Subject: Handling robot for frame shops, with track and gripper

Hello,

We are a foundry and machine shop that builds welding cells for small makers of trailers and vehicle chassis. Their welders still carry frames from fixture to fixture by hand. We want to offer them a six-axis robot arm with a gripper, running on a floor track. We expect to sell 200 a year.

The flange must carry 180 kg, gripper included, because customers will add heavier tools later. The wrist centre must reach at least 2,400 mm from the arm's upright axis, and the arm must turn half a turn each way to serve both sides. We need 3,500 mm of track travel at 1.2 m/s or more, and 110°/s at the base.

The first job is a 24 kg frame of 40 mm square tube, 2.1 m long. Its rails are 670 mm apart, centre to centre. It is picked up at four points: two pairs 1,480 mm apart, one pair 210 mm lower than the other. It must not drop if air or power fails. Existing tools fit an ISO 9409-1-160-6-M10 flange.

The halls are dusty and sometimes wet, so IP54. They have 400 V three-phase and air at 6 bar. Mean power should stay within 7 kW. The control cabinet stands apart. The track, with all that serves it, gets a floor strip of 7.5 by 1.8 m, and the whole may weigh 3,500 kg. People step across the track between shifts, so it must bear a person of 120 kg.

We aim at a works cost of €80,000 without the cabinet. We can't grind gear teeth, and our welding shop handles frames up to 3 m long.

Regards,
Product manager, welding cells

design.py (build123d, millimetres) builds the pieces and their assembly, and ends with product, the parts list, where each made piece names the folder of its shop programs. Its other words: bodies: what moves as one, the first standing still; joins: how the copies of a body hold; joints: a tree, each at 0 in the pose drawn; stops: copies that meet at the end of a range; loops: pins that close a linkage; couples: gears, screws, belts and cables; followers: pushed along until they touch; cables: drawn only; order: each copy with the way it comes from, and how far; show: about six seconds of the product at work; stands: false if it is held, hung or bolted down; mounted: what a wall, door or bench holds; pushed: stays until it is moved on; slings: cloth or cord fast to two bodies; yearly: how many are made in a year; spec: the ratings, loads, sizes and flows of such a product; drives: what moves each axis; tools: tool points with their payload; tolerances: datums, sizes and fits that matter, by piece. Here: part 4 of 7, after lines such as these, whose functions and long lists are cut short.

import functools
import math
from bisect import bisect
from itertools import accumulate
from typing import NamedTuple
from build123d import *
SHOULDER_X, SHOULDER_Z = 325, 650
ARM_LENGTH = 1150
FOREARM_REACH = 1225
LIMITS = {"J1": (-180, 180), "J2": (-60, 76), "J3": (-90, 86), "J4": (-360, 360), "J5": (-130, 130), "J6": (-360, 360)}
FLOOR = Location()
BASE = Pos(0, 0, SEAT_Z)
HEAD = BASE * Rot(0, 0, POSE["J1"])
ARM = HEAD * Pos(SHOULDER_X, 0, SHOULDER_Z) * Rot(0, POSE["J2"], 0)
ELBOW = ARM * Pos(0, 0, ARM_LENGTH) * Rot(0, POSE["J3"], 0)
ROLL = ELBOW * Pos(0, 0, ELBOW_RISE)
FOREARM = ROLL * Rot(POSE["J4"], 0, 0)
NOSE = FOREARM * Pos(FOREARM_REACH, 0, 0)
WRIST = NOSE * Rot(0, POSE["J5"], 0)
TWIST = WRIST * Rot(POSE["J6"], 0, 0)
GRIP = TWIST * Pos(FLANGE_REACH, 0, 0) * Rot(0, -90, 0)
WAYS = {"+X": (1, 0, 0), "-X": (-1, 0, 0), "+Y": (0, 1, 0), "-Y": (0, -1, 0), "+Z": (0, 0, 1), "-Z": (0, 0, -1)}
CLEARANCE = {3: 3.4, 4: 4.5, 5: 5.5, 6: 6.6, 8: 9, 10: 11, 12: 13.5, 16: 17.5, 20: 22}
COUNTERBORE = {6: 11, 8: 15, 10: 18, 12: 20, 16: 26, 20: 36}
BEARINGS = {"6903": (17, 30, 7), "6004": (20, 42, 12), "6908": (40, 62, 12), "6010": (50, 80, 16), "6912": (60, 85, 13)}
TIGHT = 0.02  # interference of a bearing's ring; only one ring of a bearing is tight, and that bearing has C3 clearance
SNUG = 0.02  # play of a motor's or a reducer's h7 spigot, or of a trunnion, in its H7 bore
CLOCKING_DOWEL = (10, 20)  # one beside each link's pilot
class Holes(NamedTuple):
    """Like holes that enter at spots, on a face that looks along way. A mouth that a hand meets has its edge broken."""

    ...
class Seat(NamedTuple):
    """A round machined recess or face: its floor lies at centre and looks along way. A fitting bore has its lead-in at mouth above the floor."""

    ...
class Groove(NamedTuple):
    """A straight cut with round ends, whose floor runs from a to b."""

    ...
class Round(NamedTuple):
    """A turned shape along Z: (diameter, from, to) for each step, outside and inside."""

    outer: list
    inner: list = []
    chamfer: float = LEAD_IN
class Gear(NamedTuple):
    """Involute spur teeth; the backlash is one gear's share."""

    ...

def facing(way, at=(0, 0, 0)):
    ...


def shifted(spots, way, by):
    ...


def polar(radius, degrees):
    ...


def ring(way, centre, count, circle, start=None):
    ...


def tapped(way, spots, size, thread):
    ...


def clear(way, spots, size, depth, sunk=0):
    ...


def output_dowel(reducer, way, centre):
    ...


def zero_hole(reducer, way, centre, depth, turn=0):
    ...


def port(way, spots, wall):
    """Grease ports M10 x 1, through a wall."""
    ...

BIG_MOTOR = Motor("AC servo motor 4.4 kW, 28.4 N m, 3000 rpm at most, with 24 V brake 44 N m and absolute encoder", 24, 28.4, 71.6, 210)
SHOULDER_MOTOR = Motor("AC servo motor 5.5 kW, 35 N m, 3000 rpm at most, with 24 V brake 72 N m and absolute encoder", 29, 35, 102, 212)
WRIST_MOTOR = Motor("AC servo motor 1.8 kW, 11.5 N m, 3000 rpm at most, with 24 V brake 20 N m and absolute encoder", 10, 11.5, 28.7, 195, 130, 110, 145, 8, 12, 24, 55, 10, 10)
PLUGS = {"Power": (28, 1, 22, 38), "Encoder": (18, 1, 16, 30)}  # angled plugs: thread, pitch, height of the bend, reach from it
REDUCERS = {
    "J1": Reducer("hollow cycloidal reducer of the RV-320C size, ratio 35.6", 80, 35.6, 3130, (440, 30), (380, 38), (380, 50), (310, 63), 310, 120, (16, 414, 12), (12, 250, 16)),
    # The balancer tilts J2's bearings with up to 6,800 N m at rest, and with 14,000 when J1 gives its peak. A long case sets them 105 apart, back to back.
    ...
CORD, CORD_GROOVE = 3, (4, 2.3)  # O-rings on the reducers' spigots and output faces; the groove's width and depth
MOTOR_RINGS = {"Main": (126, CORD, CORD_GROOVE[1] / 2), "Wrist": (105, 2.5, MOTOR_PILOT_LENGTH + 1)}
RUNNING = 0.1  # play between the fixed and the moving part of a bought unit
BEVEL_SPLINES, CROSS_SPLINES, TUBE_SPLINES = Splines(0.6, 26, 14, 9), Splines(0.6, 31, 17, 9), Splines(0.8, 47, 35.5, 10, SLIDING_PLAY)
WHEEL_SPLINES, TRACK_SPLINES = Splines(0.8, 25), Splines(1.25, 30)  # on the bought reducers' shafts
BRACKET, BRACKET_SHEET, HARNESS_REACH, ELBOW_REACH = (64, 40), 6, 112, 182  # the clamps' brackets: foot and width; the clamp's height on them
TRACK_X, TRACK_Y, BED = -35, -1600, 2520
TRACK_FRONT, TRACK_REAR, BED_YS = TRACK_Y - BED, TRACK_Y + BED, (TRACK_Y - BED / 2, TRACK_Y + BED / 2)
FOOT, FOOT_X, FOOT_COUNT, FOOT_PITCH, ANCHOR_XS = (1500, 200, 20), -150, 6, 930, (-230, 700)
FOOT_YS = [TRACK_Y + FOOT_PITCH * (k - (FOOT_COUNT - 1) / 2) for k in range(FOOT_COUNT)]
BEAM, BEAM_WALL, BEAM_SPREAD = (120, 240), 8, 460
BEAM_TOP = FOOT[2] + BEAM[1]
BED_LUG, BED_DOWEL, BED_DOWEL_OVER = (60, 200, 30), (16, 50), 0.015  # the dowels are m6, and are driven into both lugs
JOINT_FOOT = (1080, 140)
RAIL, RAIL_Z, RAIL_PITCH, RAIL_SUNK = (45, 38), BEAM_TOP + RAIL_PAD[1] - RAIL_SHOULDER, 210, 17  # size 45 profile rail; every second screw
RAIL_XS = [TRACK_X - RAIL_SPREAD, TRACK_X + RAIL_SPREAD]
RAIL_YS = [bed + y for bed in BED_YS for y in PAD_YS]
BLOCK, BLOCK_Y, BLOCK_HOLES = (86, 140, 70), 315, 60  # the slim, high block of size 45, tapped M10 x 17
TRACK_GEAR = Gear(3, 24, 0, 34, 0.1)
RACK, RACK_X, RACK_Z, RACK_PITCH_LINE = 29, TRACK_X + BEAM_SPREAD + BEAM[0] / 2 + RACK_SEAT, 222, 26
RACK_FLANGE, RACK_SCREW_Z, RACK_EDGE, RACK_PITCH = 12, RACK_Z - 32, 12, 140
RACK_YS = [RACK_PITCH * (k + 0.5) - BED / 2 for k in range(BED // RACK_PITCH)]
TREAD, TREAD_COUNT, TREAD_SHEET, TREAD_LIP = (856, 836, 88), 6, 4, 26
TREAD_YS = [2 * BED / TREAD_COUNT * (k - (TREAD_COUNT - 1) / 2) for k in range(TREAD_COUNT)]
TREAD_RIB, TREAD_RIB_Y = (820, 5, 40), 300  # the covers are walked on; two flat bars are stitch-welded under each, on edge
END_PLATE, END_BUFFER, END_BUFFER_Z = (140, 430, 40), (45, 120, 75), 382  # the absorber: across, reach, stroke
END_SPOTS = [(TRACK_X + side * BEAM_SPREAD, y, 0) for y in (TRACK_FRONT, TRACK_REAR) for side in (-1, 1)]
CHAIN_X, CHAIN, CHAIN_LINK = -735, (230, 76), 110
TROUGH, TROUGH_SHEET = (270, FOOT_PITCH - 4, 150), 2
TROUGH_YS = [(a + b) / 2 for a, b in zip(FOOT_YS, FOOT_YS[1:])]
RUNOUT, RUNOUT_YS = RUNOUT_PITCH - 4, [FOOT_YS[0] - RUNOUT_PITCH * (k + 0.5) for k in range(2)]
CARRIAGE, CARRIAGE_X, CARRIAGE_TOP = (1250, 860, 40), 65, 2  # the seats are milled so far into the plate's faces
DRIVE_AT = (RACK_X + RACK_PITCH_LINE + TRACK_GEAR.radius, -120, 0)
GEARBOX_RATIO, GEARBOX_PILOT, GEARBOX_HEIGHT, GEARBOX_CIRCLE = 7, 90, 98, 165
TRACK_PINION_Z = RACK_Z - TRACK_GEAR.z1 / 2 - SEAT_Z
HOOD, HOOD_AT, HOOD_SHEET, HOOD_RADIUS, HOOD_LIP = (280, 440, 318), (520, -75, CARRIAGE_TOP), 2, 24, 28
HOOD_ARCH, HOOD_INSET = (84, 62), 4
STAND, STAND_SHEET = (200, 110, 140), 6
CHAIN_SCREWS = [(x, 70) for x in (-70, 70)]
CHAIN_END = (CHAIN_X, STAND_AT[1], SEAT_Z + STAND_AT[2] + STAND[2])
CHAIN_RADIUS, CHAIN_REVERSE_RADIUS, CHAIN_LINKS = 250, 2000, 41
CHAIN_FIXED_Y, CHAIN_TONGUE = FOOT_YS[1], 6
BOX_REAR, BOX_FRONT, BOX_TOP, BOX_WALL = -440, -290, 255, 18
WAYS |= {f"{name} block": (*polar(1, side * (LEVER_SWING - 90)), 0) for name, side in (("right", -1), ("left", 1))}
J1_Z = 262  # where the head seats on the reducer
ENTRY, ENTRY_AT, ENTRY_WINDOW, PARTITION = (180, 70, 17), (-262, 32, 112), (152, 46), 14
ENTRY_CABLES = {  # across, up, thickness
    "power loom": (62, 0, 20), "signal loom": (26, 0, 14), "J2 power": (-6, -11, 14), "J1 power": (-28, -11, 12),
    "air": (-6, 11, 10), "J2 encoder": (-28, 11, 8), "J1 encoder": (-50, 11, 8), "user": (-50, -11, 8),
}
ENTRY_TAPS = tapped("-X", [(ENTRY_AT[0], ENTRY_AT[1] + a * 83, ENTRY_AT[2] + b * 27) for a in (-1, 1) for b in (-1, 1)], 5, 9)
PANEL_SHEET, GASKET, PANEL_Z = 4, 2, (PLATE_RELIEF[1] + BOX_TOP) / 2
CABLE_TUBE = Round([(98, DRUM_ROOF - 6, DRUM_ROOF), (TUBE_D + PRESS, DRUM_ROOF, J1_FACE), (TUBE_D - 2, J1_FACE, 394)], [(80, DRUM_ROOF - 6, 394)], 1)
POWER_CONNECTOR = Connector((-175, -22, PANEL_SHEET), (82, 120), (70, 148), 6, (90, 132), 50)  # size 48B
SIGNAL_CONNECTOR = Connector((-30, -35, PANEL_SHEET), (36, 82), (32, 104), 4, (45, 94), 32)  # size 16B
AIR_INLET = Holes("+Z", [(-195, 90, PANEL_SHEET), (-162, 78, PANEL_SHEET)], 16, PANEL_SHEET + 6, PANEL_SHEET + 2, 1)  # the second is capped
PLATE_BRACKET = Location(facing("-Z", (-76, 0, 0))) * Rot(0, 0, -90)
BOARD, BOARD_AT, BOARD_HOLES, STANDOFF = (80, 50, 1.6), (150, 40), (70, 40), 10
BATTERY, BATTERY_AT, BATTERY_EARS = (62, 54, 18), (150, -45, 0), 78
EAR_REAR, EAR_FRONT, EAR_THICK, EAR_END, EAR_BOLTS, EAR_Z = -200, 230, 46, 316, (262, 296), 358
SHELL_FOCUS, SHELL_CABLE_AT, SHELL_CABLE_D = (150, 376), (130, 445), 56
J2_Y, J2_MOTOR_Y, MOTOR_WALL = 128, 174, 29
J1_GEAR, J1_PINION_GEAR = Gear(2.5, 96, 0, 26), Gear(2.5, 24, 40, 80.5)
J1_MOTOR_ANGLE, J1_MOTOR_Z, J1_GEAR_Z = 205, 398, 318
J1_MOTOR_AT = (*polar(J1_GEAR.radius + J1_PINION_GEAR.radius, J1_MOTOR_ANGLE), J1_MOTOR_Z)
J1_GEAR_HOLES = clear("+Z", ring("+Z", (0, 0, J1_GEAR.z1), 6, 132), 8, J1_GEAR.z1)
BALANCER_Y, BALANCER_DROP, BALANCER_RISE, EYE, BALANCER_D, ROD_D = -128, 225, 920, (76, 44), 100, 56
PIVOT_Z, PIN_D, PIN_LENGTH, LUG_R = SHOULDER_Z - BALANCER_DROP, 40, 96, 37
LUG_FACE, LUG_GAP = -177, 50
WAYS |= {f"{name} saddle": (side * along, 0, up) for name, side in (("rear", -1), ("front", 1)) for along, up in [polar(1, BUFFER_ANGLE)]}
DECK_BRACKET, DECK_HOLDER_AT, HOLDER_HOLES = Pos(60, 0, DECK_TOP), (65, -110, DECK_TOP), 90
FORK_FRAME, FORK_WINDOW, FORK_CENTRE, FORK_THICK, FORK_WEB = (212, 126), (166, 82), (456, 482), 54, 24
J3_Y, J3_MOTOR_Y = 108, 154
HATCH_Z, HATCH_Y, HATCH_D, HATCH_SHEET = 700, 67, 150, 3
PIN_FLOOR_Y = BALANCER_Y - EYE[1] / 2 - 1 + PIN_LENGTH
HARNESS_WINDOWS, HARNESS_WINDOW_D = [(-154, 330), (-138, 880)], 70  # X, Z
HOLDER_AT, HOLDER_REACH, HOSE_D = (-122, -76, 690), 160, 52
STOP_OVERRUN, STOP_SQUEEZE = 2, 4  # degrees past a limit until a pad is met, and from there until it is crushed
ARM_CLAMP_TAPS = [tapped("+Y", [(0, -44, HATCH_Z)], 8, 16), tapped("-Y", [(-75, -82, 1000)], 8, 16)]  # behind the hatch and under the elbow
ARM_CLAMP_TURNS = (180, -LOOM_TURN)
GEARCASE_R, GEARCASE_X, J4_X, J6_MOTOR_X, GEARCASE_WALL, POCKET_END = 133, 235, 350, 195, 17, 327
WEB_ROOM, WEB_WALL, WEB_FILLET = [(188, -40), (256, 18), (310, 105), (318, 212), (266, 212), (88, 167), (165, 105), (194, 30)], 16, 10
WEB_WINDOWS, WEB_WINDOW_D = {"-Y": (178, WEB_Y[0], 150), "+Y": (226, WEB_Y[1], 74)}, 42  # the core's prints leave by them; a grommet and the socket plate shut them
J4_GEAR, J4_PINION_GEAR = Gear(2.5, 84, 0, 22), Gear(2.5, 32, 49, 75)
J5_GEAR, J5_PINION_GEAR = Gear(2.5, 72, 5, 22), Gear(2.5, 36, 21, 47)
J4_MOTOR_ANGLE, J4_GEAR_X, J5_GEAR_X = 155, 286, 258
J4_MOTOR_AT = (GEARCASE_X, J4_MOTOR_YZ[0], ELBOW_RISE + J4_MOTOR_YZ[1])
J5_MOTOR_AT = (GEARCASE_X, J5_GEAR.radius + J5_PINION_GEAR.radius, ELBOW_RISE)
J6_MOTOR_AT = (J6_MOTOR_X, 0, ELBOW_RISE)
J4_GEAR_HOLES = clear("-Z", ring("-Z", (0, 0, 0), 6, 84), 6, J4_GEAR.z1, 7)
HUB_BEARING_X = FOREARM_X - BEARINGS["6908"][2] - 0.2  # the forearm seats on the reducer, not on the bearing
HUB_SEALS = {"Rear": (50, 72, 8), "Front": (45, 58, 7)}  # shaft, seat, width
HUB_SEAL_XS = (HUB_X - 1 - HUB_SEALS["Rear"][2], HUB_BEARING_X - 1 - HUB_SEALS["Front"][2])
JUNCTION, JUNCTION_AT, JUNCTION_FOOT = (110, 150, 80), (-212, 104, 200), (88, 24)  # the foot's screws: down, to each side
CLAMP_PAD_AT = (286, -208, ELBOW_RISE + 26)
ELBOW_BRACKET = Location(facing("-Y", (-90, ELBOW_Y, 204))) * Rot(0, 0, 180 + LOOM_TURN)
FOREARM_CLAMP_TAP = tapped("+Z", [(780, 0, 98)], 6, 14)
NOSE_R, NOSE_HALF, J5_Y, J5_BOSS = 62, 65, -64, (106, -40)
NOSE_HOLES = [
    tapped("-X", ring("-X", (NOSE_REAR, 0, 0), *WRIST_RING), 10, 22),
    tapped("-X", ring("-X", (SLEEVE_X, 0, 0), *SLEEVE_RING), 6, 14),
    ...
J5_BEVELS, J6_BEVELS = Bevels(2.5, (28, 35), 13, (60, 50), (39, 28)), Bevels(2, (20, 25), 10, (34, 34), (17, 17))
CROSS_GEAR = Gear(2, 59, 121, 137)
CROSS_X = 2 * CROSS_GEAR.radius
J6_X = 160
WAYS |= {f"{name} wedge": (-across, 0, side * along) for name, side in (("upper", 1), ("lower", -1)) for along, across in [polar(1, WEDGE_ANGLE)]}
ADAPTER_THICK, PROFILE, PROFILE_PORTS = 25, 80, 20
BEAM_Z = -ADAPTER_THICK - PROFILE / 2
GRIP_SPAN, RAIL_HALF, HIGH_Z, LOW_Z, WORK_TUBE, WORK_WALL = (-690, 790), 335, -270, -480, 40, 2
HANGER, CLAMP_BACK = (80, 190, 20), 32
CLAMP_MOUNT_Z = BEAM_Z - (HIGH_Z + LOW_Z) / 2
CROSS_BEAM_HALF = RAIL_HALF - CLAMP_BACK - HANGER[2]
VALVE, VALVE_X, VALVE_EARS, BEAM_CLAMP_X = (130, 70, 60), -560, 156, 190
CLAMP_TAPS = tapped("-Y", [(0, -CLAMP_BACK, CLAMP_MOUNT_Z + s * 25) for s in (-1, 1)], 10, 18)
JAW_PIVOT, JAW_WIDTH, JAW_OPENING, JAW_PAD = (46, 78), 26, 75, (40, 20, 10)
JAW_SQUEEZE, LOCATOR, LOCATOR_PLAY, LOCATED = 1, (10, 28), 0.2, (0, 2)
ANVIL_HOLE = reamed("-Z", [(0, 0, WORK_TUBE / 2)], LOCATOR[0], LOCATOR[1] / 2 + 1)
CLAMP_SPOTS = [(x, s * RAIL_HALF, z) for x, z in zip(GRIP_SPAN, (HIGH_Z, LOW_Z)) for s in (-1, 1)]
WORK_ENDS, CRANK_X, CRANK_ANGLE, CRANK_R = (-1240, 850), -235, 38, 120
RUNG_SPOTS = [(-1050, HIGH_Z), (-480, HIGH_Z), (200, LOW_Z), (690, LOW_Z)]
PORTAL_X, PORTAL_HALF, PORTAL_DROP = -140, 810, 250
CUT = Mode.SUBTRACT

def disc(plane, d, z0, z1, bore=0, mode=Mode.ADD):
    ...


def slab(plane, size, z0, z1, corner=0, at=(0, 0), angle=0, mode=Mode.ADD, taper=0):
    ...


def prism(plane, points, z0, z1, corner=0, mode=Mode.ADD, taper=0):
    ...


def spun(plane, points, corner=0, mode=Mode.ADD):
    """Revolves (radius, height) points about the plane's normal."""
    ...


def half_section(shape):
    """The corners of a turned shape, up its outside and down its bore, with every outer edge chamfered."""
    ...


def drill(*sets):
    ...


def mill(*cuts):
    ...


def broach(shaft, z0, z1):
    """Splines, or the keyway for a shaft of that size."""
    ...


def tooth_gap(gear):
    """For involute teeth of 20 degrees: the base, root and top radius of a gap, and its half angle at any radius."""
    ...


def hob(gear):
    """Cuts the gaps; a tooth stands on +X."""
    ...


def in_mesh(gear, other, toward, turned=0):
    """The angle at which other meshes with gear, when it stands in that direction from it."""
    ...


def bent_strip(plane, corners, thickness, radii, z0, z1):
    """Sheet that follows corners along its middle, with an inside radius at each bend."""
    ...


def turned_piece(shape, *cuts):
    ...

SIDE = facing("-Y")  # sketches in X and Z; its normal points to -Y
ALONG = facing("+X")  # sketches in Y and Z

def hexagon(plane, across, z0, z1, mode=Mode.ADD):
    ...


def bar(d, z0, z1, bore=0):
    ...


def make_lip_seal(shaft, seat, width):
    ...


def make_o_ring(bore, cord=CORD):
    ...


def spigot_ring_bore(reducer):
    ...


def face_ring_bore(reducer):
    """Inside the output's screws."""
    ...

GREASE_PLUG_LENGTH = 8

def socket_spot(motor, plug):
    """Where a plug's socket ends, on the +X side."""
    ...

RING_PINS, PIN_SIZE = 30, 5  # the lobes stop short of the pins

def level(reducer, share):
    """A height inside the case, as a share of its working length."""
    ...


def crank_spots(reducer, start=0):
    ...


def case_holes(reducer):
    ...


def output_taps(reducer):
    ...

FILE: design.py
def make_reducer_case(reducer):
    bore, back, (wide, deep) = reducer.core + 14, -reducer.spigot[1], CORD_GROOVE
    steps = [(reducer.spigot[0] - SNUG, back, 0), (reducer.flange[0], 0, reducer.flange[1]), (reducer.body[0], reducer.flange[1], reducer.body[1])]
    with BuildPart() as case:
        spun(Plane.XY, half_section(Round(steps, [(reducer.core - 10, back, level(reducer, 0)), (bore, level(reducer, 0), reducer.body[1])], 1)))
        disc(Plane.XY, reducer.spigot[0] + 2, (back - wide) / 2, (back + wide) / 2, reducer.spigot[0] - 2 * deep, CUT)
        with BuildSketch(Plane.XY.offset(level(reducer, 0.17))):
            with PolarLocations(bore / 2, RING_PINS):
                Circle(PIN_SIZE / 2)
        extrude(amount=level(reducer, 0.54) - level(reducer, 0.17))
        with BuildSketch():
            zero = [] if reducer.zero_angle is None else zero_hole(reducer, "+Z", (0, 0, 0), 0).spots
            with Locations(*[spot[:2] for spot in case_holes(reducer).spots + zero]):
                Circle(case_holes(reducer).d / 2)
        extrude(amount=reducer.flange[1], mode=CUT)
    return case.part


def make_reducer_carrier(reducer):
    journal, mouth = reducer.core - 16 - RUNNING, reducer.body[1] + 1
    with BuildPart() as carrier:
        disc(Plane.XY, journal, level(reducer, 0) + RUNNING, level(reducer, 0.17))
        disc(Plane.XY, journal, level(reducer, 0.52), level(reducer, reducer.front_bearing + 0.16) + RUNNING)
        disc(Plane.XY, reducer.core, level(reducer, reducer.front_bearing + 0.16) + RUNNING, mouth)
        spun(Plane.XY, half_section(Round([(reducer.face[0], mouth, reducer.face[1])])))
        for spot in crank_spots(reducer, 60):
            disc(facing("+Z", (*spot, 0)), 0.15 * reducer.core, level(reducer, 0.1), level(reducer, 0.6))
        for spot in crank_spots(reducer):
            disc(facing("+Z", (*spot, 0)), 0.1 * reducer.core, level(reducer, 0), level(reducer, 0.62), mode=CUT)
        hollow = reducer is REDUCERS["J4"]
        bore_end = HUB_SEAL_XS[1] - J4_X - 1.5 if hollow else reducer.face[1]
        disc(Plane.XY, reducer.sleeve + RUNNING, level(reducer, 0), bore_end, mode=CUT)
        if hollow:
            disc(Plane.XY, 54, 0, reducer.face[1], mode=CUT)
            disc(Plane.XY, HUB_SEALS["Front"][1], HUB_SEAL_XS[1] - J4_X, reducer.face[1], mode=CUT)
            disc(Plane.XY, BEARINGS["6908"][1], HUB_BEARING_X - J4_X, reducer.face[1], mode=CUT)
        middle, (wide, deep) = face_ring_bore(reducer) + CORD, CORD_GROOVE
        disc(Plane.XY, middle + wide, reducer.face[1] - deep, reducer.face[1], middle - wide, CUT)
        drill(output_taps(reducer), output_dowel(reducer, "+Z", (0, 0, reducer.face[1])))
    return carrier.part


def make_reducer_bearing(reducer):
    return turned_piece(Round([(reducer.core + 14, 0, level(reducer, 0.16) - level(reducer, 0))], [(reducer.core - 16, 0, level(reducer, 0.16) - level(reducer, 0))]))


def make_cycloid_disc(reducer):
    pitch = reducer.core / 2 + 7 - PIN_SIZE / 2 - 2.5
    lobes = [polar(pitch + 2 * (-1) ** k, 180 * k / (RING_PINS - 1)) for k in range(2 * RING_PINS - 2)]
    with BuildPart() as lobed:
        with BuildSketch():
            with BuildLine():
                Spline(*lobes, periodic=True)
            make_face()
            Circle(reducer.sleeve / 2 + 2, mode=CUT)
            with Locations(*crank_spots(reducer)):
                Circle(0.065 * reducer.core, mode=CUT)
            with Locations(*crank_spots(reducer, 60)):
                Circle(0.075 * reducer.core + 2, mode=CUT)
        extrude(amount=level(reducer, 0.16) - level(reducer, 0))
    return lobed.part


def make_crankshaft(reducer):
    back, spur = 1 - reducer.spigot[1], 0.56 * reducer.core - reducer.sleeve - 1
    steps = [(spur, back, back + 7), (0.1 * reducer.core, back + 7, level(reducer, 0.18)), (0.13 * reducer.core, level(reducer, 0.18), level(reducer, 0.51))]
    return turned_piece(Round([*steps, (0.1 * reducer.core, level(reducer, 0.51), level(reducer, 0.62))], [], 0))


# Hollow inputs: the gear's seat from the case's seat, flange, pilot, bore, the gear's holes and screw.
HOLLOW_INPUTS = {"J1": (J1_Z - J1_GEAR_Z, 150, 108, 96, J1_GEAR_HOLES, 8), "J4": (J4_GEAR_X + J4_GEAR.z1 - J4_X, 100, 62, 52, J4_GEAR_HOLES, 6)}
SOCKET_INPUTS = {"J2": J2_Y - J2_MOTOR_Y + BIG_MOTOR.reach, "J3": J3_Y - J3_MOTOR_Y + BIG_MOTOR.reach}  # where the motor's shaft ends
SOCKET_SCREW_GRIP = 50
SHAFT_INPUTS = {"J5": (WHEEL_SPLINES, J5_Y + J5_BEVELS.backs[1], J5_Y + J5_BEVELS.fronts[1], 8), "J6": (BEVEL_SPLINES, CROSS_X + J6_BEVELS.backs[1] - J6_X, CROSS_X + J6_BEVELS.fronts[1] - J6_X, 6)}  # splines, the wheel's back and front, end screw


def input_taps(joint):
    if joint in HOLLOW_INPUTS:
        seat, _, _, _, holes, size = HOLLOW_INPUTS[joint]
        return tapped("-Z", [(x, y, seat) for x, y, _ in holes.spots], size, 2 * size + 1)
    _, _, front, size = SHAFT_INPUTS[joint]
    return tapped("-Z", [(0, 0, front + 0.5)], size, 2.5 * size)


def make_reducer_input(joint):
    reducer = REDUCERS[joint]
    end = reducer.body[1] + 2
    with BuildPart() as shaft:
        disc(Plane.XY, reducer.sleeve + 3.5, level(reducer, 0.17) + RUNNING, level(reducer, 0.52) - RUNNING, reducer.sleeve - 2)
        if joint in HOLLOW_INPUTS:
            seat, flange, pilot, bore, _, size = HOLLOW_INPUTS[joint]
            spun(Plane.XY, half_section(Round([(pilot, seat - 8, seat), (flange, seat, seat + 2 * size), (reducer.sleeve, seat + 2 * size, end)], [(bore, seat - 8, end)])))
            drill(input_taps(joint))
        elif joint in SOCKET_INPUTS:
            floor = SOCKET_INPUTS[joint]
            mouth, head = floor - 62, floor + SOCKET_SCREW_GRIP
            spun(Plane.XY, half_section(Round([(reducer.sleeve, mouth, end)], [(BIG_MOTOR.shaft, mouth, floor), (CLEARANCE[12], floor, head), (COUNTERBORE[12], head, end)])))
            broach(BIG_MOTOR.shaft, mouth, floor - 1)
        else:
            splines, back, front, _ = SHAFT_INPUTS[joint]
            spun(Plane.XY, half_section(Round([(splines.tip, front + 0.5, back), (reducer.sleeve, back, end)], [], 0.5)))
            hob(splines.teeth(front, back))
            drill(input_taps(joint))
    return shaft.part


def make_bevel_gear(bevels, wheel, shaft):
    """The cone's apex lies at the origin, and a tooth stands on +X. On the back cone the teeth are those of a spur gear."""
    bore = getattr(shaft, "bore", shaft) / 2
    module, count, back, front = bevels.module, bevels.teeth[wheel], bevels.backs[wheel], bevels.fronts[wheel]
    radius, height = module * count / 2, module * bevels.teeth[not wheel] / 2
    slant = math.hypot(radius, height)
    toe, spur = 1 - bevels.width / slant, Gear(module, count * slant / height, 0, 0)
    heel = lambda r: Vector(r * height / slant, height - (r - spur.radius) * radius / slant)
    _, root, top, half = tooth_gap(spur)
    rim, tip, hub, face = heel(root - 1), heel(spur.tip / 2), bore + 7, bore + 4.5
    flank = [(heel(r), half(r) * slant / height) for r in (root + (top - root) * k / 5 for k in range(6))]
    gap = [Vector(*polar(p.X * height / p.Y, side * angle), height) for side in (-1, 1) for p, angle in flank[::side]]
    with BuildPart() as gear:
        teeth = [tuple(p)[:2] for p in (rim * toe, tip * toe, tip, rim)]
        spun(Plane.XY, [(bore, front), (bore + 3.5, front), *teeth, (hub, rim.Y + 1), (hub, back - 2), (face, back - 2), (face, back), (bore + 1, back), (bore, back - 1)])
        cutter = Solid.make_loft([Wire.make_polygon([p * scale for p in gap]) for scale in (toe * tip.Y / height - 0.02, rim.Y / height)])
        add([cutter.moved(Rot(0, 0, 360 * (k + 0.5) / count)) for k in range(count)], mode=CUT)
        broach(shaft, 0, back)
    return gear.part


# ---------------------------------------------------------------- bought: balancer, from its lower pin upward
BALANCER_LENGTH = BALANCER_DROP + BALANCER_RISE
# The rod has spare travel both ways: outward with the arm upright, and inward with the arm on a crushed pad.
BALANCER_SPARE, ARM_EXTREMES = 10, [limit + math.copysign(STOP_OVERRUN + STOP_SQUEEZE, limit) for limit in LIMITS["J2"]]
BALANCER_STROKE = BALANCER_SPARE + math.ceil(BALANCER_LENGTH - math.dist(polar(BALANCER_RISE, ARM_EXTREMES[1]), (-BALANCER_DROP, 0)))
BALANCER_SWING = [round(math.degrees(math.atan2(out, up + BALANCER_DROP))) for up, out in (polar(BALANCER_RISE, limit + math.copysign(STOP_OVERRUN, limit)) for limit in LIMITS["J2"])]
CYLINDER, PISTON_TOP, BALANCER_BORE, EYE_BUSH = (75, 925), 855, 80, 44
# The balancer is pinned in empty, when its rod slides by hand. Its valve goes in and it is charged only after both pins are screwed home;
# it is bled there, with the arm upright and slung, before a pin is drawn
CHARGING_PORT, CHARGING_BOSS = port("-Y", [(0, -BALANCER_D / 2 - 2, 120)], 17), 24


def balancer_eye(z, neck_to):
    disc(facing("+Y", (0, 0, z)), EYE[0], -EYE[1] / 2, EYE[1] / 2)
    disc(Plane.XY, EYE[1] - 2, *sorted((z, neck_to)))
    disc(facing("+Y", (0, 0, z)), EYE_BUSH, -EYE[1], EYE[1], mode=CUT)


def make_balancer_cylinder():
    (low, high), radius, floor = CYLINDER, BALANCER_D / 2, PISTON_TOP - 40 - BALANCER_STROKE
    with BuildPart() as cylinder:
        spun(Plane.XY, [(0, low), (radius - 14, low), (radius, low + 14), (radius, high - 64), (radius - 2, high - 62), (radius - 2, high - 4), (radius - 6, high), (0, high)])
        balancer_eye(0, low + 1)
        disc(facing("-Y", CHARGING_PORT.spots[0]), CHARGING_BOSS, -8, 0)
        drill(CHARGING_PORT)
        disc(Plane.XY, BALANCER_BORE, floor, PISTON_TOP + BALANCER_SPARE, mode=CUT)
        disc(Plane.XY, BALANCER_BORE - 10, low + 24, floor, mode=CUT)
        disc(Plane.XY, ROD_D + RUNNING, PISTON_TOP, high, mode=CUT)
    return cylinder.part


def make_port_fitting(cap=0, bore=0):
    """A capped valve, or an open drain, for a port M10 x 1."""
    with BuildPart() as fitting:
        spun(Plane.XY, half_section(Round([(10, -GREASE_PLUG_LENGTH, 1), (12, 1, 4 + cap)])))
        hexagon(Plane.XY, 14, 0, 5)
        if bore:
            disc(Plane.XY, bore, -GREASE_PLUG_LENGTH, 5, mode=CUT)
    return fitting.part


def make_balancer_rod():
    with BuildPart() as rod:
        disc(Plane.XY, BALANCER_BORE - RUNNING, PISTON_TOP - 40, PISTON_TOP)
        disc(Plane.XY, ROD_D, PISTON_TOP, BALANCER_LENGTH - 64)
        balancer_eye(BALANCER_LENGTH, BALANCER_LENGTH - 65)
    return rod.part


# ---------------------------------------------------------------- bought: electrical and air fittings
HOLDER_PLATE, ELBOW_HOLDER_REACH, EAR = 8, 48, 4
HOLDER_LUGS, HOLDER_SLIT, HOSE_RIB = (28, 26, 50), 3, 2  # the lugs: along the hose, across it, and their top from its middle


GROMMETS = {"Tube": (CABLE_TUBE.inner[0][0], 16), "Shell": (SHELL_CABLE_D, 18), "Arm": (HARNESS_WINDOW_D, 32), "Elbow": (WEB_WINDOW_D, WEB_WALL)}  # hole, length
LOOM_YS = (13, -15)  # in the arm's grommets
SOCKET_LEAD, SOCKET_LEAD_ZS = 5, (8, 0, -8)  # in the elbow's grommet
EARTH_LUG = (14, 1.5, 30)  # across, thick, reach


def make_grommet(hole, length):
    return turned_piece(Round([(hole + 2, -length, 0), (hole + 10, 0, 4)], [(hole - 8, -length, 4)], 1.5))


def make_closed_grommet(hole, length, places, cables):
    passages = [Holes("+Z", [(x, 0, 4)], d, length + 5) for x, d in zip(places, cables)]
    return turned_piece(Round([(hole + 2, -length, 0), (hole + 10, 0, 4)], [], 1.5), *passages)


def make_cable_entry():
    with BuildPart() as frame:
        slab(facing("+X", ENTRY_AT), ENTRY[:2], -ENTRY[2], 0, 5)
        for across, up, d in ENTRY_CABLES.values():
            disc(facing("+X", Vector(ENTRY_AT) + (0, across, up)), d, -ENTRY[2], 0, mode=CUT)
        drill(clear("+X", ENTRY_TAPS.spots, ENTRY_TAPS.d, ENTRY[2]))
    return frame.part


def make_twin_clamp(clamp):
    with BuildPart() as block:
        slab(Plane.XY, clamp.size[:2], 0, clamp.size[2], 4)
        for side, d in zip((1, -1), clamp.cables):
            disc(facing("+Y", (side * clamp.pitch / 2, 0, clamp.size[2] / 2)), d, -clamp.size[1], clamp.size[1], mode=CUT)
        drill(clear("-Z", [(0, 0, 0)], clamp.screw, clamp.size[2]))
    return block.part


def make_earth_lug():
    across, thick, reach = EARTH_LUG
    with BuildPart() as lug:
        disc(Plane.XY, across, 0, thick)
        slab(Plane.XY, (reach - 4, 7), 0, thick, at=(reach / 2 - 2, 0))
        disc(facing("+X", (0, 0, 4.5)), 8, reach - 12, reach)
        disc(Plane.XY, CLEARANCE[6], 0, thick, mode=CUT)
    return lug.part


def holder_tap(reach, turn):
    way = "+Y" if turn else "-X"
    return tapped(way, shifted([(0, 0, reach + HOLDER_LUGS[2] - 7)], way, -HOLDER_SLIT / 2), 6, (HOLDER_LUGS[1] - HOLDER_SLIT) / 2 + 1)


def make_hose_holder(reach, turn):
    """A screw closes the slit eye on the hose, and two ribs sit in its corrugations."""
    tap, grip = holder_tap(reach, turn), (HOLDER_LUGS[1] + HOLDER_SLIT) / 2
    with BuildPart() as holder:
        slab(Plane.XY, (30, HOLDER_HOLES + 26), 0, HOLDER_PLATE, 6)
        slab(Plane.XY, (26, 40), HOLDER_PLATE, reach, 5)
        eye, angle = facing("+X" if turn else "+Y", (0, 0, reach)), 0 if turn else 90
        spun(eye, half_section(Round([(HOSE_D + 22, -26, 26)], [(HOSE_D, -26, 26)], 3)))
        slab(Plane.XY, HOLDER_LUGS[:2], reach, reach + HOLDER_LUGS[2], 3, angle=angle)
        disc(eye, HOSE_D, -30, 30, mode=CUT)
        for z in (-10, 8):
            disc(eye, HOSE_D + 4, z, z + HOSE_RIB, HOSE_D - 2 * HOSE_RIB)
        slab(Plane.XY, (60, HOLDER_SLIT), reach, reach + HOLDER_LUGS[2], angle=angle, mode=CUT)
        drill(tap, clear(tap.way, shifted(tap.spots, tap.way, grip), tap.d, grip - HOLDER_SLIT))
        drill(clear("-Z", [(0, s * HOLDER_HOLES / 2, 0) for s in (-1, 1)], 8, HOLDER_PLATE))
    return holder.part


def eared_box(size, ears, screw, corner):
    """A box on Z = 0 with a screw lug at each end of its X."""
    slab(Plane.XY, (ears + 2 * screw + 4, 3 * screw + 6), 0, EAR, screw)
    slab(Plane.XY, size[:2], 0, size[2], corner)
    drill(clear("-Z", [(s * ears / 2, 0, 0) for s in (-1, 1)], screw, EAR))


# Cable glands: way, place and the cable's thickness. The box's -Y looks forward, its -Z toward the lower arm.
GLAND_LENGTH, WRIST_LEADS = 18, {"Power": 10, "Encoder": 8}
GLANDS = {
    **{(axis, plug): ("-Y", (x, -JUNCTION[0] / 2, z), d) for axis, start, z in (("J5", -60, 48), ("J6", -60, 18), ("J4", -12, 18)) for (plug, d), x in zip(WRIST_LEADS.items(), (start, start + 24))},
    ("J3", "Encoder"): ("-Y", (-12, -JUNCTION[0] / 2, 48), 8),
    ("J3", "Power"): ("-Y", (12, -JUNCTION[0] / 2, 48), 14),
    **{name: ("-Z", (-42, y, 0), d) for name, y, d in (("power loom", 28, 20), ("signal loom", -4, 14), ("sockets", -32, 10))},
}


def make_junction_box():
    with BuildPart() as box:
        slab(Plane.XY, (JUNCTION[1], JUNCTION[0]), 0, JUNCTION[2] - 14, 8)
        slab(Plane.XY, (60, 2 * JUNCTION_FOOT[1] + 20), 0, EAR, 6, (JUNCTION_FOOT[0] - 20, 0))
        drill(clear("-Z", [(JUNCTION_FOOT[0], s * JUNCTION_FOOT[1], 0) for s in (-1, 1)], 6, EAR))
        slab(Plane.XY, (JUNCTION[1] + 3, JUNCTION[0] + 3), JUNCTION[2] - 14, JUNCTION[2], 9)
        slab(Plane.XY, (JUNCTION[1] - 4, JUNCTION[0] - 4), 2, JUNCTION[2] - 2, 6, mode=CUT)
        slab(Plane.XY, (JUNCTION[1] - 40, 30), 2, 36, at=(14, 0))
        for way, spot, d in GLANDS.values():
            hexagon(facing(way, spot), d + 8, 0, GLAND_LENGTH - 6)
            disc(facing(way, spot), d + 6, GLAND_LENGTH - 6, GLAND_LENGTH)
    return box.part


def make_battery_pack():
    with BuildPart() as pack:
        eared_box(BATTERY, BATTERY_EARS, 4, 8)
    return pack.part


VALVE_XS, PORT_HEIGHT = (-45, -15, 15, 45), 8
CLAMP_LINES = [(-18, 8), (18, 8), (0, 4)]  # air to close, air to open, the switches' lead: place across the unit, thickness


def make_valve_block():
    with BuildPart() as block:
        eared_box((*VALVE[:2], VALVE[2] / 2), VALVE_EARS, 6, 4)
        for x in VALVE_XS:
            slab(Plane.XY, (26, VALVE[1] - 6), VALVE[2] / 2, VALVE[2], 2, (x, 0))
            for y, d in CLAMP_LINES:
                disc(facing("+Z", (x, y, VALVE[2])), d + 6, 0, PORT_HEIGHT)
    return block.part


HOOD_HEIGHT = 96


def make_connector(kind):
    (wide, high), margin = kind.hood, 3 * kind.screw
    with BuildPart() as connector:
        slab(Plane.XY, (max(kind.holes[0] + margin, wide), kind.holes[1] + margin), 0, EAR, 5)
        slab(Plane.XY, (kind.window[0] - 2, kind.window[1] - 4), -14, 0, 4)
        slab(Plane.XY, (wide - 2, high - 2), EAR, 28, 5)
        slab(Plane.XY, kind.hood, 28, HOOD_HEIGHT - 22, 6, taper=2)
        for side in (-1, 1):
            slab(Plane.XY, (wide + 8, 14), 14, 42, 3, (0, side * (high / 2 - 17)))
        hexagon(Plane.XY, kind.gland + 4, HOOD_HEIGHT - 23, HOOD_HEIGHT - 8)
        disc(Plane.XY, kind.gland, HOOD_HEIGHT - 8, HOOD_HEIGHT)
        drill(clear("-Z", kind.spots, kind.screw, EAR))
    return connector.part


def make_air_cap():
    return turned_piece(Round([(AIR_INLET.d, -8, 0), (30, 0, 26)], [], 1.5))


def make_socket_cap(across, wall=3):
    return turned_piece(Round([(across + 2 * wall, -14, 3)], [(across - 0.4, -14, 0), (0, 0, 3)], 1))


def make_bulkhead(thread, length, height, insert=0):
    """An air union, or a socket with its contact insert, that screws into a wall."""
    with BuildPart() as fitting:
        hexagon(Plane.XY, thread + 4, 0, 7)
        spun(Plane.XY, half_section(Round([(thread, -length, 1), (thread + 1, 1, height)], [(thread - 7, -length, height)])))
        if insert:
            disc(Plane.XY, thread - 2, -length, insert)
    return fitting.part


# ---------------------------------------------------------------- bought: power clamp, about the middle of the tube that it holds
CLAMP_WIDTH, CLAMP_HEAD, CLAMP_TOP = 64, (54, 134), CLAMP_MOUNT_Z + 55
JAW_UNDER = JAW_SQUEEZE - WORK_TUBE / 2 - JAW_PAD[2]


def make_clamp_body():
    pivot = facing("+X", (0, *JAW_PIVOT))
    with BuildPart() as clamp:
        prism(ALONG, [(-CLAMP_BACK, CLAMP_HEAD[0]), (JAW_PIVOT[0] + 22, CLAMP_HEAD[0]), (JAW_PIVOT[0] + 22, CLAMP_HEAD[1] - 30), (CLAMP_BACK, CLAMP_HEAD[1]), (-CLAMP_BACK, CLAMP_HEAD[1])], -CLAMP_WIDTH / 2, CLAMP_WIDTH / 2, 6)
        slab(Plane.XY, (JAW_PAD[0], WORK_TUBE - 4), WORK_TUBE / 2, CLAMP_HEAD[0] + 1, 3)
        disc(Plane.XY, CLAMP_WIDTH - 6, CLAMP_HEAD[1] - 1, CLAMP_MOUNT_Z)
        slab(Plane.XY, (CLAMP_WIDTH, 2 * CLAMP_BACK), CLAMP_MOUNT_Z - 45, CLAMP_TOP - 10, 6)
        for x, d in CLAMP_LINES:
            disc(facing("+Z", (x, 0, CLAMP_TOP)), d + 6, -11, 0)
        disc(Plane.XY, 50, CLAMP_HEAD[1] + 10, CLAMP_MOUNT_Z - 50, mode=CUT)
        slab(ALONG, (70, 70), -JAW_WIDTH / 2 - RUNNING, JAW_WIDTH / 2 + RUNNING, at=(JAW_PIVOT[0] + 14, JAW_PIVOT[1] - 8), mode=CUT)
        disc(pivot, 16 + RUNNING, -CLAMP_WIDTH, CLAMP_WIDTH, mode=CUT)
        drill(CLAMP_TAPS, ANVIL_HOLE)
    return clamp.part


def make_clamp_jaw():
    (y, z), pivot = JAW_PIVOT, facing("+X", (0, *JAW_PIVOT))
    with BuildPart() as jaw:
        prism(ALONG, [(y - 11, z), (y - 11, JAW_UNDER), (2, JAW_UNDER), (2, JAW_UNDER - 16), (y + 11, JAW_UNDER - 20), (y + 11, z)], -JAW_WIDTH / 2, JAW_WIDTH / 2, 3)
        disc(pivot, 36, -JAW_WIDTH / 2, JAW_WIDTH / 2)
        disc(pivot, 16, -CLAMP_WIDTH / 2, CLAMP_WIDTH / 2)
    return jaw.part


def make_jaw_pad():
    with BuildPart() as pad:
        slab(ALONG, (JAW_PAD[1] + 6, JAW_PAD[2] + 24), -JAW_PAD[0] / 2, JAW_PAD[0] / 2, 2, (JAW_PAD[1] / 2 - 3, JAW_UNDER + JAW_PAD[2] / 2 - 12))
        add(make_clamp_jaw(), mode=CUT)
    return pad.part


def make_locating_pin():
    (d, length), nose = LOCATOR, 8
    with BuildPart() as pin:
        spun(Plane.XY, [(0, 0), (d / 2 - 0.5, 0), ((d + TIGHT) / 2, 1), ((d + TIGHT) / 2, length - nose), (d / 5, length), (0, length)])
    return pin.part


# ---------------------------------------------------------------- the workpiece in the clamps
def make_workpiece():
    run = (HIGH_Z - LOW_Z) / math.tan(math.radians(CRANK_ANGLE))
    rail = [(WORK_ENDS[0], HIGH_Z), (CRANK_X, HIGH_Z), (CRANK_X + run, LOW_Z), (WORK_ENDS[1], LOW_Z)]
    portal = facing("+X", (PORTAL_X, 0, HIGH_Z - PORTAL_DROP / 2))
    with BuildPart() as frame:
        for size, mode in ((WORK_TUBE, Mode.ADD), (WORK_TUBE - 2 * WORK_WALL, CUT)):
            with BuildPart(mode=mode):
                for y in (-RAIL_HALF, RAIL_HALF):
                    bent_strip(SIDE, rail, size, [CRANK_R - size / 2] * 2, y - size / 2, y + size / 2)
                    slab(Plane.XY, (size - 6, size - 6), HIGH_Z - 70, HIGH_Z, at=(PORTAL_X, y))
                for x, z in RUNG_SPOTS:
                    slab(SIDE, (size - 4, size - 4), -RAIL_HALF, RAIL_HALF, at=(x, z))
                with BuildSketch(portal.offset(-size / 2)):
                    Rectangle(2 * PORTAL_HALF + size, PORTAL_DROP + size)
                    Rectangle(2 * PORTAL_HALF - size, PORTAL_DROP - size, mode=CUT)
                extrude(amount=size)
        hole, slot = (Vector(CLAMP_SPOTS[k]) for k in LOCATED)
        mill(Seat("+Z", tuple(hole), LOCATOR[0] + LOCATOR_PLAY, WORK_TUBE), Groove("+Z", *[tuple(slot + (s, 0, 0)) for s in (-3, 3)], LOCATOR[0] + LOCATOR_PLAY, WORK_TUBE))
    return frame.part


# ---------------------------------------------------------------- bought: track
def make_rail():
    with BuildPart() as rail:
        half, high = RAIL[0] / 2, RAIL[1]
        side = [(half, 0), (half, 11), (half - 6, 16), (half - 6, 22), (half, 27), (half, high - 3), (half - 3, high)]
        prism(SIDE, side + [(-x, z) for x, z in side[::-1]], -TRACK_REAR + 40, -TRACK_FRONT - 40)
        drill(clear("+Z", [(0, y, high) for y in RAIL_YS], 12, high, RAIL_SUNK))
    return rail.part


BLOCK_TAPS = tapped("+Z", [(a * BLOCK_HOLES / 2, b * BLOCK_HOLES / 2, BLOCK[2]) for a in (-1, 1) for b in (-1, 1)], 10, 17)


def make_runner_block():
    half, high = RAIL[0] / 2 + RUNNING / 2, RAIL[1] + RUNNING / 2
    side = [(half, 0), (half, 11.2), (half - 6, 16.2), (half - 6, 21.8), (half, 26.9), (half, high)]
    with BuildPart() as block:
        slab(Plane.XY, (BLOCK[0], BLOCK[1] - 32), 10, BLOCK[2])
        slab(Plane.XY, (BLOCK[0] - 4, BLOCK[1]), 11, BLOCK[2] - 3, 3)
        prism(SIDE, side + [(-x, z) for x, z in side[::-1]], -BLOCK[1], BLOCK[1], mode=CUT)
        drill(BLOCK_TAPS)
    return block.part


def make_rack():
    """Its back lies on X = 0 and its teeth point to +X; a gap faces the pinion."""
    module, pitch, slope = TRACK_GEAR.module, math.pi * TRACK_GEAR.module, math.tan(math.radians(20))
    front, rear, drop = TRACK_FRONT + 10, TRACK_REAR - 10, RACK_SCREW_Z - RACK_Z
    gaps = [DRIVE_AT[1] + k * pitch for k in range(math.ceil((front - DRIVE_AT[1]) / pitch) + 1, math.floor((rear - DRIVE_AT[1]) / pitch))]
    flank = [(RACK_PITCH_LINE + rise, pitch / 4 + rise * slope) for rise in (module, -1.25 * module)]
    teeth = [(x, y + side * half) for y in gaps for side in (-1, 1) for x, half in flank[::-side]]
    with BuildPart() as rack:
        prism(Plane.XY, [(0, front), (RACK, front), *teeth, (RACK, rear), (0, rear)], -RACK / 2, RACK / 2)
        slab(Plane.XY, (RACK_FLANGE, rear - front), drop - RACK_EDGE, -RACK / 2, at=(RACK_FLANGE / 2, TRACK_Y))
        drill(clear("+X", [(RACK_FLANGE, bed + y, drop) for bed in BED_YS for y in RACK_YS], 8, RACK_FLANGE)._replace(d=10))
    return rack.part


GEARBOX_NECK, GEARBOX_ROOM = -150, (-4, 15)  # the planets' room, from and to
GEARBOX_END_TAP = tapped("-Z", [(0, 0, TRACK_PINION_Z + 0.5)], 12, 28)
GEARBOX_TAPS = [tapped("-Z", ring("-Z", (0, 0, 0), 4, GEARBOX_CIRCLE), 10, 21), tapped("+Z", ring("+Z", (0, 0, GEARBOX_HEIGHT), 4, BIG_MOTOR.circle), 12, 20)]
PLANET_SPOTS, PLANET_D = [(*polar(31.5, 120 * k), 0) for k in range(3)], 44


def make_gearbox_housing():
    with BuildPart() as housing:
        slab(Plane.XY, (140, 140), 0, GEARBOX_HEIGHT - 28, 10)
        slab(Plane.XY, (BIG_MOTOR.square, BIG_MOTOR.square), GEARBOX_HEIGHT - 28, GEARBOX_HEIGHT, 12)
        spun(Plane.XY, half_section(Round([(GEARBOX_PILOT - 2, GEARBOX_NECK, -CARRIAGE[2]), (GEARBOX_PILOT, -CARRIAGE[2], 0)])))
        disc(Plane.XY, 50 + RUNNING, GEARBOX_NECK, 0, mode=CUT)
        disc(Plane.XY, 76, *GEARBOX_ROOM, mode=CUT)
        disc(Plane.XY, 108, GEARBOX_ROOM[0] + 6, GEARBOX_ROOM[1], mode=CUT)
        disc(Plane.XY, 56 + RUNNING, 0, GEARBOX_HEIGHT, mode=CUT)
        disc(Plane.XY, 66, 40 - RUNNING, 52 + RUNNING, mode=CUT)
        disc(Plane.XY, BIG_MOTOR.pilot, GEARBOX_HEIGHT - 7, GEARBOX_HEIGHT, mode=CUT)
        drill(*GEARBOX_TAPS)
    return housing.part

def make_gearbox_output():
    shoulder, floor = TRACK_PINION_Z + TRACK_GEAR.z1, GEARBOX_ROOM[0] + RUNNING
    with BuildPart() as shaft:
        spun(Plane.XY, half_section(Round([(TRACK_SPLINES.tip, TRACK_PINION_Z + 0.5, shoulder), (50, shoulder, floor), (74, floor, floor + 6)])))
        for spot in PLANET_SPOTS:
            disc(facing("+Z", spot), 10, floor + 1, GEARBOX_ROOM[1] - RUNNING)
        hob(TRACK_SPLINES.teeth(TRACK_PINION_Z, shoulder))
        drill(GEARBOX_END_TAP)
    return shaft.part


def make_planet():
    return bar(PLANET_D, GEARBOX_ROOM[0] + 6 + RUNNING, GEARBOX_ROOM[1] - RUNNING, 10)


def make_gearbox_input():
    floor, mouth = GEARBOX_HEIGHT - BIG_MOTOR.reach, GEARBOX_HEIGHT - BIG_MOTOR.shoulder
    with BuildPart() as shaft:
        spun(Plane.XY, half_section(Round([(18, GEARBOX_ROOM[0] + 7, floor - 2), (56, floor - 2, 40), (64, 40, 52), (56, 52, mouth)])))
        disc(Plane.XY, BIG_MOTOR.shaft, floor, mouth, mode=CUT)
        broach(BIG_MOTOR.shaft, floor + 4, mouth)
    return shaft.part


@functools.cache
def chain_line():
    """The middle line of the cable chain in (Y, Z), at each link's pin, from the fixed end to the carriage."""
    low = FOOT[2] + TROUGH_SHEET + CHAIN[1] / 2
    glide, top, end = low + CHAIN[1], low + 2 * CHAIN_RADIUS, CHAIN_END[2] + CHAIN[1] / 2
    # From the loop and from the carriage, the upper run comes down to the shelves in a forward and a reverse bend.
    radii, lead = CHAIN_RADIUS + CHAIN_REVERSE_RADIUS, CHAIN_LINK / 2
    fall, rise = (math.degrees(math.acos(1 - (z - glide) / radii)) for z in (top, end))
    straights = CHAIN_LINKS * CHAIN_LINK - math.pi * CHAIN_RADIUS - radii * math.radians(fall + rise) - lead
    surplus = CHAIN_END[1] - CHAIN_FIXED_Y - polar(radii, fall)[1] - polar(radii, rise)[1] - lead
    on_trough, on_shelves = (straights - surplus) / 2, (straights + surplus) / 2
    with BuildLine() as line:
        run = Line((CHAIN_FIXED_Y, low), (CHAIN_FIXED_Y - on_trough, low))
        run = JernArc(run @ 1, run % 1, CHAIN_RADIUS, -180 - fall)
        run = JernArc(run @ 1, run % 1, CHAIN_REVERSE_RADIUS, fall)
        run = PolarLine(run @ 1, on_shelves, 0)
        run = JernArc(run @ 1, run % 1, CHAIN_REVERSE_RADIUS, rise)
        run = JernArc(run @ 1, run % 1, CHAIN_RADIUS, -rise)
        PolarLine(run @ 1, lead, 0)
    path = line.wire()
    pins = [(path @ (k / CHAIN_LINKS), path % (k / CHAIN_LINKS)) for k in range(CHAIN_LINKS + 1)]
    return pins if pins[0][0].Y < pins[-1][0].Y else [(at, -way) for at, way in pins[::-1]]


def make_cable_chain():
    def band(half, seam):
        sides = []
        for side in (-1, 1):
            edge = []
            for k, (at, way) in enumerate(chain_line()):
                out = Vector(-way.Y, way.X) * side
                notch = seam and 0 < k < len(chain_line()) - 1
                edge += [at + out * half - way * seam, at + out * (half - seam), at + out * half + way * seam] if notch else [at + out * half]
            sides += [(p.X, p.Y) for p in edge[::side]]
        return sides

    with BuildPart() as chain:
        prism(ALONG, band(CHAIN[1] / 2, 3), -CHAIN[0] / 2, CHAIN[0] / 2)
        prism(ALONG, band(CHAIN[1] / 2 - CHAIN_TONGUE - 1, 0), 12 - CHAIN[0] / 2, CHAIN[0] / 2 - 12, mode=CUT)
        for y, z in ((CHAIN_FIXED_Y, FOOT[2] + TROUGH_SHEET), CHAIN_END[1:]):
            slab(Plane.XY, (STAND[0], 100), z, z + CHAIN_TONGUE, at=(0, y + 45))
            drill(clear("+Z", [(a, y + b, z + CHAIN_TONGUE) for a, b in CHAIN_SCREWS], 8, CHAIN_TONGUE))
    return chain.part


# ---------------------------------------------------------------- where the pieces sit
ORIGIN = (0, 0, 0)


def on(frame, way, at=ORIGIN, turn=0):
    return frame * Location(facing(way, at)) * Rot(0, 0, turn)


def over(frame, holes, lift=0):
    """The places of screws in these holes, lift above their mouths or down in their counterbores."""
    return [on(frame, holes.way, spot) * Pos(0, 0, lift - (holes.sink[1] if holes.sink else 0)) for spot in holes.spots]


def under(frame, holes, grip):
    """The places of screws that enter these holes from their far side."""
    return [place * Rot(180, 0, 0) for place in over(frame, holes, -grip)]


def placed(piece, places):
    return [place * piece for place in places]


def at(frame, *spot):
    return [round(v, 3) for v in (frame * Pos(*spot)).position]


def toward(frame, way):
    return [round(v, 6) for v in (frame * Pos(WAYS.get(way, way))).position - frame.position]


MOTORS = {"Main": BIG_MOTOR, "Shoulder": SHOULDER_MOTOR, "Wrist": WRIST_MOTOR}


class Drive(NamedTuple):
    size: str
    body: str
    place: Location
    rotor: Location


def drive(size, body, frame, way, spot, plugs, phase=0):
    return Drive(size, body, on(frame, way, spot, plugs), on(frame, way, spot, phase))


GEARBOX = BASE * Pos(DRIVE_AT)
DRIVES = {
    "Track": drive("Main", "carriage", GEARBOX, "-Z", (0, 0, GEARBOX_HEIGHT), -90),
    "J1": drive("Main", "head", HEAD, "-Z", J1_MOTOR_AT, -J1_MOTOR_ANGLE, -in_mesh(J1_GEAR, J1_PINION_GEAR, J1_MOTOR_ANGLE)),
    "J2": drive("Shoulder", "head", HEAD, "-Y", (SHOULDER_X, J2_MOTOR_Y, SHOULDER_Z), -90),
    "J3": drive("Shoulder", "elbow", ELBOW, "-Y", (0, J3_MOTOR_Y, 0), 135),
    "J4": drive("Wrist", "elbow", ELBOW, "+X", J4_MOTOR_AT, -90, in_mesh(J4_GEAR, J4_PINION_GEAR, J4_MOTOR_ANGLE)),
    "J5": drive("Wrist", "elbow", ELBOW, "+X", J5_MOTOR_AT, 90, in_mesh(J5_GEAR, J5_PINION_GEAR, 0)),
    "J6": drive("Wrist", "elbow", ELBOW, "+X", J6_MOTOR_AT, 90),
}
STATORS = {size: [d.place for d in DRIVES.values() if d.size == size] for size in MOTORS}
ROTORS = {size: [d.rotor for d in DRIVES.values() if d.size == size] for size in MOTORS}
PLUG_TURNS = {"Track": 180, "J1": 0, "J2": 180, "J3": 180, "J4": -90, "J5": -90, "J6": -90}
PLUG_PLACES = {plug: {axis: on(d.place, "+X", socket_spot(MOTORS[d.size], plug), PLUG_TURNS[axis]) for axis, d in DRIVES.items()} for plug in PLUGS}
FLANGE = on(TWIST, "+X", turn=90)
CASES = {
    "J1": on(HEAD, "-Z", (0, 0, J1_Z)),
    "J2": on(HEAD, "-Y", (SHOULDER_X, J2_Y, SHOULDER_Z)),
    "J3": on(ELBOW, "-Y", (0, J3_Y, 0)),
    "J4": on(ROLL, "+X", (J4_X, 0, 0)),
    "J5": on(NOSE, "-Y", (0, J5_Y, 0)),
    "J6": on(WRIST, "+X", (J6_X, 0, 0)),
}
CARRIERS = {
    "J1": on(BASE, "-Z", (0, 0, J1_Z)),
    "J2": on(ARM, "-Y", (0, J2_Y, 0)),
    "J3": on(ARM, "-Y", (0, J3_Y, ARM_LENGTH)),
    "J4": on(FOREARM, "+X", (J4_X, 0, 0)),
    "J5": on(WRIST, "-Y", (0, J5_Y, 0)),
    "J6": FLANGE * Pos(0, 0, J6_X),
}


def main_bearings(joint):
    reducer = REDUCERS[joint]
    return placed(make_reducer_bearing(reducer), [CASES[joint] * Pos(0, 0, level(reducer, share)) for share in (0, reducer.front_bearing)])


def cycloid_discs(joint):
    reducer = REDUCERS[joint]
    return placed(make_cycloid_disc(reducer), [CARRIERS[joint] * Pos(0, 0, level(reducer, share)) * Rot(0, 0, turn) for share, turn in ((0.18, 0), (0.35, 120))])


def crankshafts(joint):
    return placed(make_crankshaft(REDUCERS[joint]), [CARRIERS[joint] * Pos(*spot, 0) for spot in crank_spots(REDUCERS[joint])])


def output_seal(joint):
    reducer = REDUCERS[joint]
    return CASES[joint] * Pos(0, 0, reducer.body[1] - 7) * make_lip_seal(reducer.core, reducer.core + 14, 7)


def spigot_seal(joint):
    return CASES[joint] * Pos(0, 0, -REDUCERS[joint].spigot[1] / 2) * make_o_ring(spigot_ring_bore(REDUCERS[joint]))


def face_seal(joint):
    return CARRIERS[joint] * Pos(0, 0, REDUCERS[joint].face[1] - CORD_GROOVE[1] / 2) * make_o_ring(face_ring_bore(REDUCERS[joint]))


SEALED_MOTORS = {"Main": ("J1", "J2", "J3"), "Wrist": ("J4", "J5", "J6")}
MOTOR_SEALS = {kind: [(DRIVES[a].body, DRIVES[a].place * Pos(0, 0, MOTOR_RINGS[kind][2]) * Rot(180, 0, 0)) for a in axes] for kind, axes in SEALED_MOTORS.items()}


FEET = [Pos(FOOT_X, y, 0) for y in FOOT_YS]
JOINT_FEET = [Pos(TRACK_X, TRACK_Y + side * (JOINT_FOOT[1] / 2 + 4), 0) for side in (-1, 1)]
TRACK_BEAMS = [Pos(TRACK_X + side * BEAM_SPREAD, y, BEAM_TOP - BEAM[1] / 2) * Rot(0, 0, 90 - 90 * side) for y in BED_YS for side in (-1, 1)]
RAIL_PADS = [Pos(x, y, RAIL_Z) * Rot(0, 0, 180 * (x < TRACK_X)) for y in BED_YS for x in RAIL_XS]
RACK_PADS = [Pos(RACK_X, y, RACK_SCREW_Z) * Rot(0, 90, 0) for y in BED_YS]
BED_LUGS = [on(FLOOR, way, (TRACK_X + side * (BEAM_SPREAD - (BEAM[0] + BED_LUG[0]) / 2), TRACK_Y, BEAM_TOP - BEAM[1] / 2)) for way in ("-Y", "+Y") for side in (-1, 1)]
TREADS = [Pos(TRACK_X, TRACK_Y + y, BEAM_TOP) for y in TREAD_YS]
TREAD_RIBS = [tread * Pos(0, side * TREAD_RIB_Y, TREAD[2] - TREAD_SHEET) for tread in TREADS for side in (-1, 1)]
TROUGHS = [Pos(CHAIN_X, y, FOOT[2]) for y in TROUGH_YS]
RUNOUTS = [Pos(CHAIN_X, y, FOOT[2]) for y in RUNOUT_YS]
END_PLATES = [Pos(x, y, FOOT[2]) * Rot(0, 0, 180 * (y < 0)) * Rot(90, 0, 0) * Pos(0, 0, -END_PLATE[2]) for x, y, _ in END_SPOTS]
HOOD_PLACE = BASE * Pos(HOOD_AT)
HOOD_ENDS = [on(HOOD_PLACE, "-Y", (0, side * (HOOD[1] / 2 - HOOD_INSET) + (1 - side) * HOOD_SHEET / 2, 0)) for side in (-1, 1)]
TRACK_PINION_PLACE = GEARBOX * Pos(0, 0, TRACK_PINION_Z)
PLATE_PLACE = on(BASE, "-X", (BOX_REAR - 0.85 * GASKET, 0, PANEL_Z), 180)
BOARD_PLACE = on(PLATE_PLACE, "-Z", (*BOARD_AT, PANEL_SHEET - STANDOFF))
CONNECTORS = [PLATE_PLACE * Pos(kind.at) for kind in (POWER_CONNECTOR, SIGNAL_CONNECTOR)]
FORKS = [on(HEAD * Pos(x, 0, 0) * Rot(0, 0, turn), "+X") for x in (EAR_REAR - FORK_WEB / 2, EAR_FRONT + FORK_WEB / 2) for turn in (0, 180)]
LOWER_EYE, UPPER_EYE = HEAD * Pos(SHOULDER_X, BALANCER_Y, PIVOT_Z), ARM * Pos(0, BALANCER_Y, BALANCER_RISE)
PINS = [on(HEAD, "-Y", (SHOULDER_X, LUG_FACE - 1 + PIN_LENGTH, PIVOT_Z)), on(ARM, "-Y", (0, PIN_FLOOR_Y, BALANCER_RISE))]
HATCH = on(ARM, "+Y", (0, HATCH_Y, HATCH_Z))
DECK_HOLDER, ARM_HOLDER, ELBOW_HOLDER = on(HEAD, "+Z", DECK_HOLDER_AT, -90), on(ARM, "-Y", HOLDER_AT), on(ELBOW, "-Y", CLAMP_PAD_AT)
HOSE_HOLDERS = {"Deck": ("head", DECK_HOLDER, ELBOW_HOLDER_REACH, True), "Arm": ("lower arm", ARM_HOLDER, HOLDER_REACH, False), "Elbow": ("elbow", ELBOW_HOLDER, ELBOW_HOLDER_REACH, True)}
BRACKETS = [("carriage", PLATE_PLACE * PLATE_BRACKET), ("head", HEAD * DECK_BRACKET), ("elbow", ELBOW * ELBOW_BRACKET)]
JUNCTION_PLACE = on(ELBOW, "+Y", JUNCTION_AT, 90)
SHAFTS = on(ROLL, "+X")
STUBS = SHAFTS * Pos(0, 0, FOREARM_REACH)
CROSS_AXES = [on(WRIST, "+Y", (x, 0, 0)) for x in (0, CROSS_X)]


def bevel_turn(bevels, pinion, wheel):
    """The angle about its own axis at which the wheel meshes with the pinion."""
    toward_mate = lambda own, mate: math.degrees(math.atan2(*toward(own.inverse() * mate, "+Z")[1::-1]))
    return toward_mate(wheel, pinion) + (toward_mate(pinion, wheel) * bevels.teeth[0] - 180) / bevels.teeth[1]


BEVEL_PINIONS, LAST_WHEEL = on(NOSE, "-X"), on(WRIST, "+X", (CROSS_X, 0, 0))
CROSS_TURN = bevel_turn(J6_BEVELS, BEVEL_PINIONS, CROSS_AXES[0])
CROSS_SHAFTS = [CROSS_AXES[0] * Rot(0, 0, CROSS_TURN), CROSS_AXES[1] * Rot(0, 0, in_mesh(CROSS_GEAR, CROSS_GEAR, 0, CROSS_TURN))]
INPUT_TURNS = {"J5": Rot(0, 0, bevel_turn(J5_BEVELS, BEVEL_PINIONS, on(NOSE, "-Y"))), "J6": Rot(0, 0, bevel_turn(J6_BEVELS, CROSS_SHAFTS[1], LAST_WHEEL))}
J6_PINIONS, J6_WHEELS = [BEVEL_PINIONS, CROSS_SHAFTS[1]], [CROSS_SHAFTS[0], LAST_WHEEL * INPUT_TURNS["J6"]]
BEAM_PLACE = GRIP * Pos(0, 0, BEAM_Z)
CROSS_BEAMS = [BEAM_PLACE * Pos(x, 0, 0) * Rot(0, 0, -math.copysign(90, x)) for x in GRIP_SPAN]
HANGERS = [on(BEAM_PLACE, "+Y" if y > 0 else "-Y", (x, math.copysign(CROSS_BEAM_HALF, y), 0), 180 * ((z == HIGH_Z) == (y > 0))) for x, y, z in CLAMP_SPOTS]
CLAMPS = [GRIP * Pos(x, y, z) * Rot(0, 0, 180 * (y < 0)) for x, y, z in CLAMP_SPOTS]
LOCATING_PINS = [("hand", place) for k in LOCATED for place in over(CLAMPS[k], ANVIL_HOLE, -LOCATOR[1] / 2)]
VALVE_PLACE = BEAM_PLACE * Pos(VALVE_X, 0, PROFILE / 2)
SLOT_NUTS = [BEAM_PLACE * Pos(x, 0, PROFILE / 2) for x in (VALVE_X + VALVE_EARS / 2, VALVE_X - VALVE_EARS / 2, BEAM_CLAMP_X)]
BEAM_PLATE_PLACE = on(BEAM_PLACE, "-Z", (0, 0, -PROFILE / 2))
# Cable clamps, in the order in which the cables pass them along their +Y.
LOOM_CLAMPS = [
    *[(body, on(place, "-X", (0, 0, HARNESS_REACH), 180)) for body, place in BRACKETS[:2]],
    *[("lower arm", on(ARM, tap.way, tap.spots[0], turn)) for tap, turn in zip(ARM_CLAMP_TAPS, ARM_CLAMP_TURNS)],
    ("elbow", on(BRACKETS[2][1], "-X", (0, 0, ELBOW_REACH), 90)),
]
LINE_CLAMPS = [("forearm", on(FOREARM, "+Z", FOREARM_CLAMP_TAP.spots[0], -90)), ("hand", SLOT_NUTS[2] * Rot(0, 0, 90))]


def tube_ends(tube):
    return [on(SHAFTS, way, (0, 0, z)) for way, z in zip(("+Z", "-Z"), tube[2:])]


def doweled(frame, holes, length=CLOCKING_DOWEL[1]):
    return over(frame, holes, -length / 2)


CARRIER_BODIES = {"J1": "carriage", "J2": "lower arm", "J3": "lower arm", "J4": "forearm", "J5": "wrist", "J6": "hand"}
CLOCKING_DOWELS = [(CARRIER_BODIES[joint], *doweled(CARRIERS[joint], output_dowel(r, "+Z", (0, 0, r.face[1])))) for joint, r in REDUCERS.items()] + [("forearm", *doweled(NOSE, NOSE_HOLES[3]))]
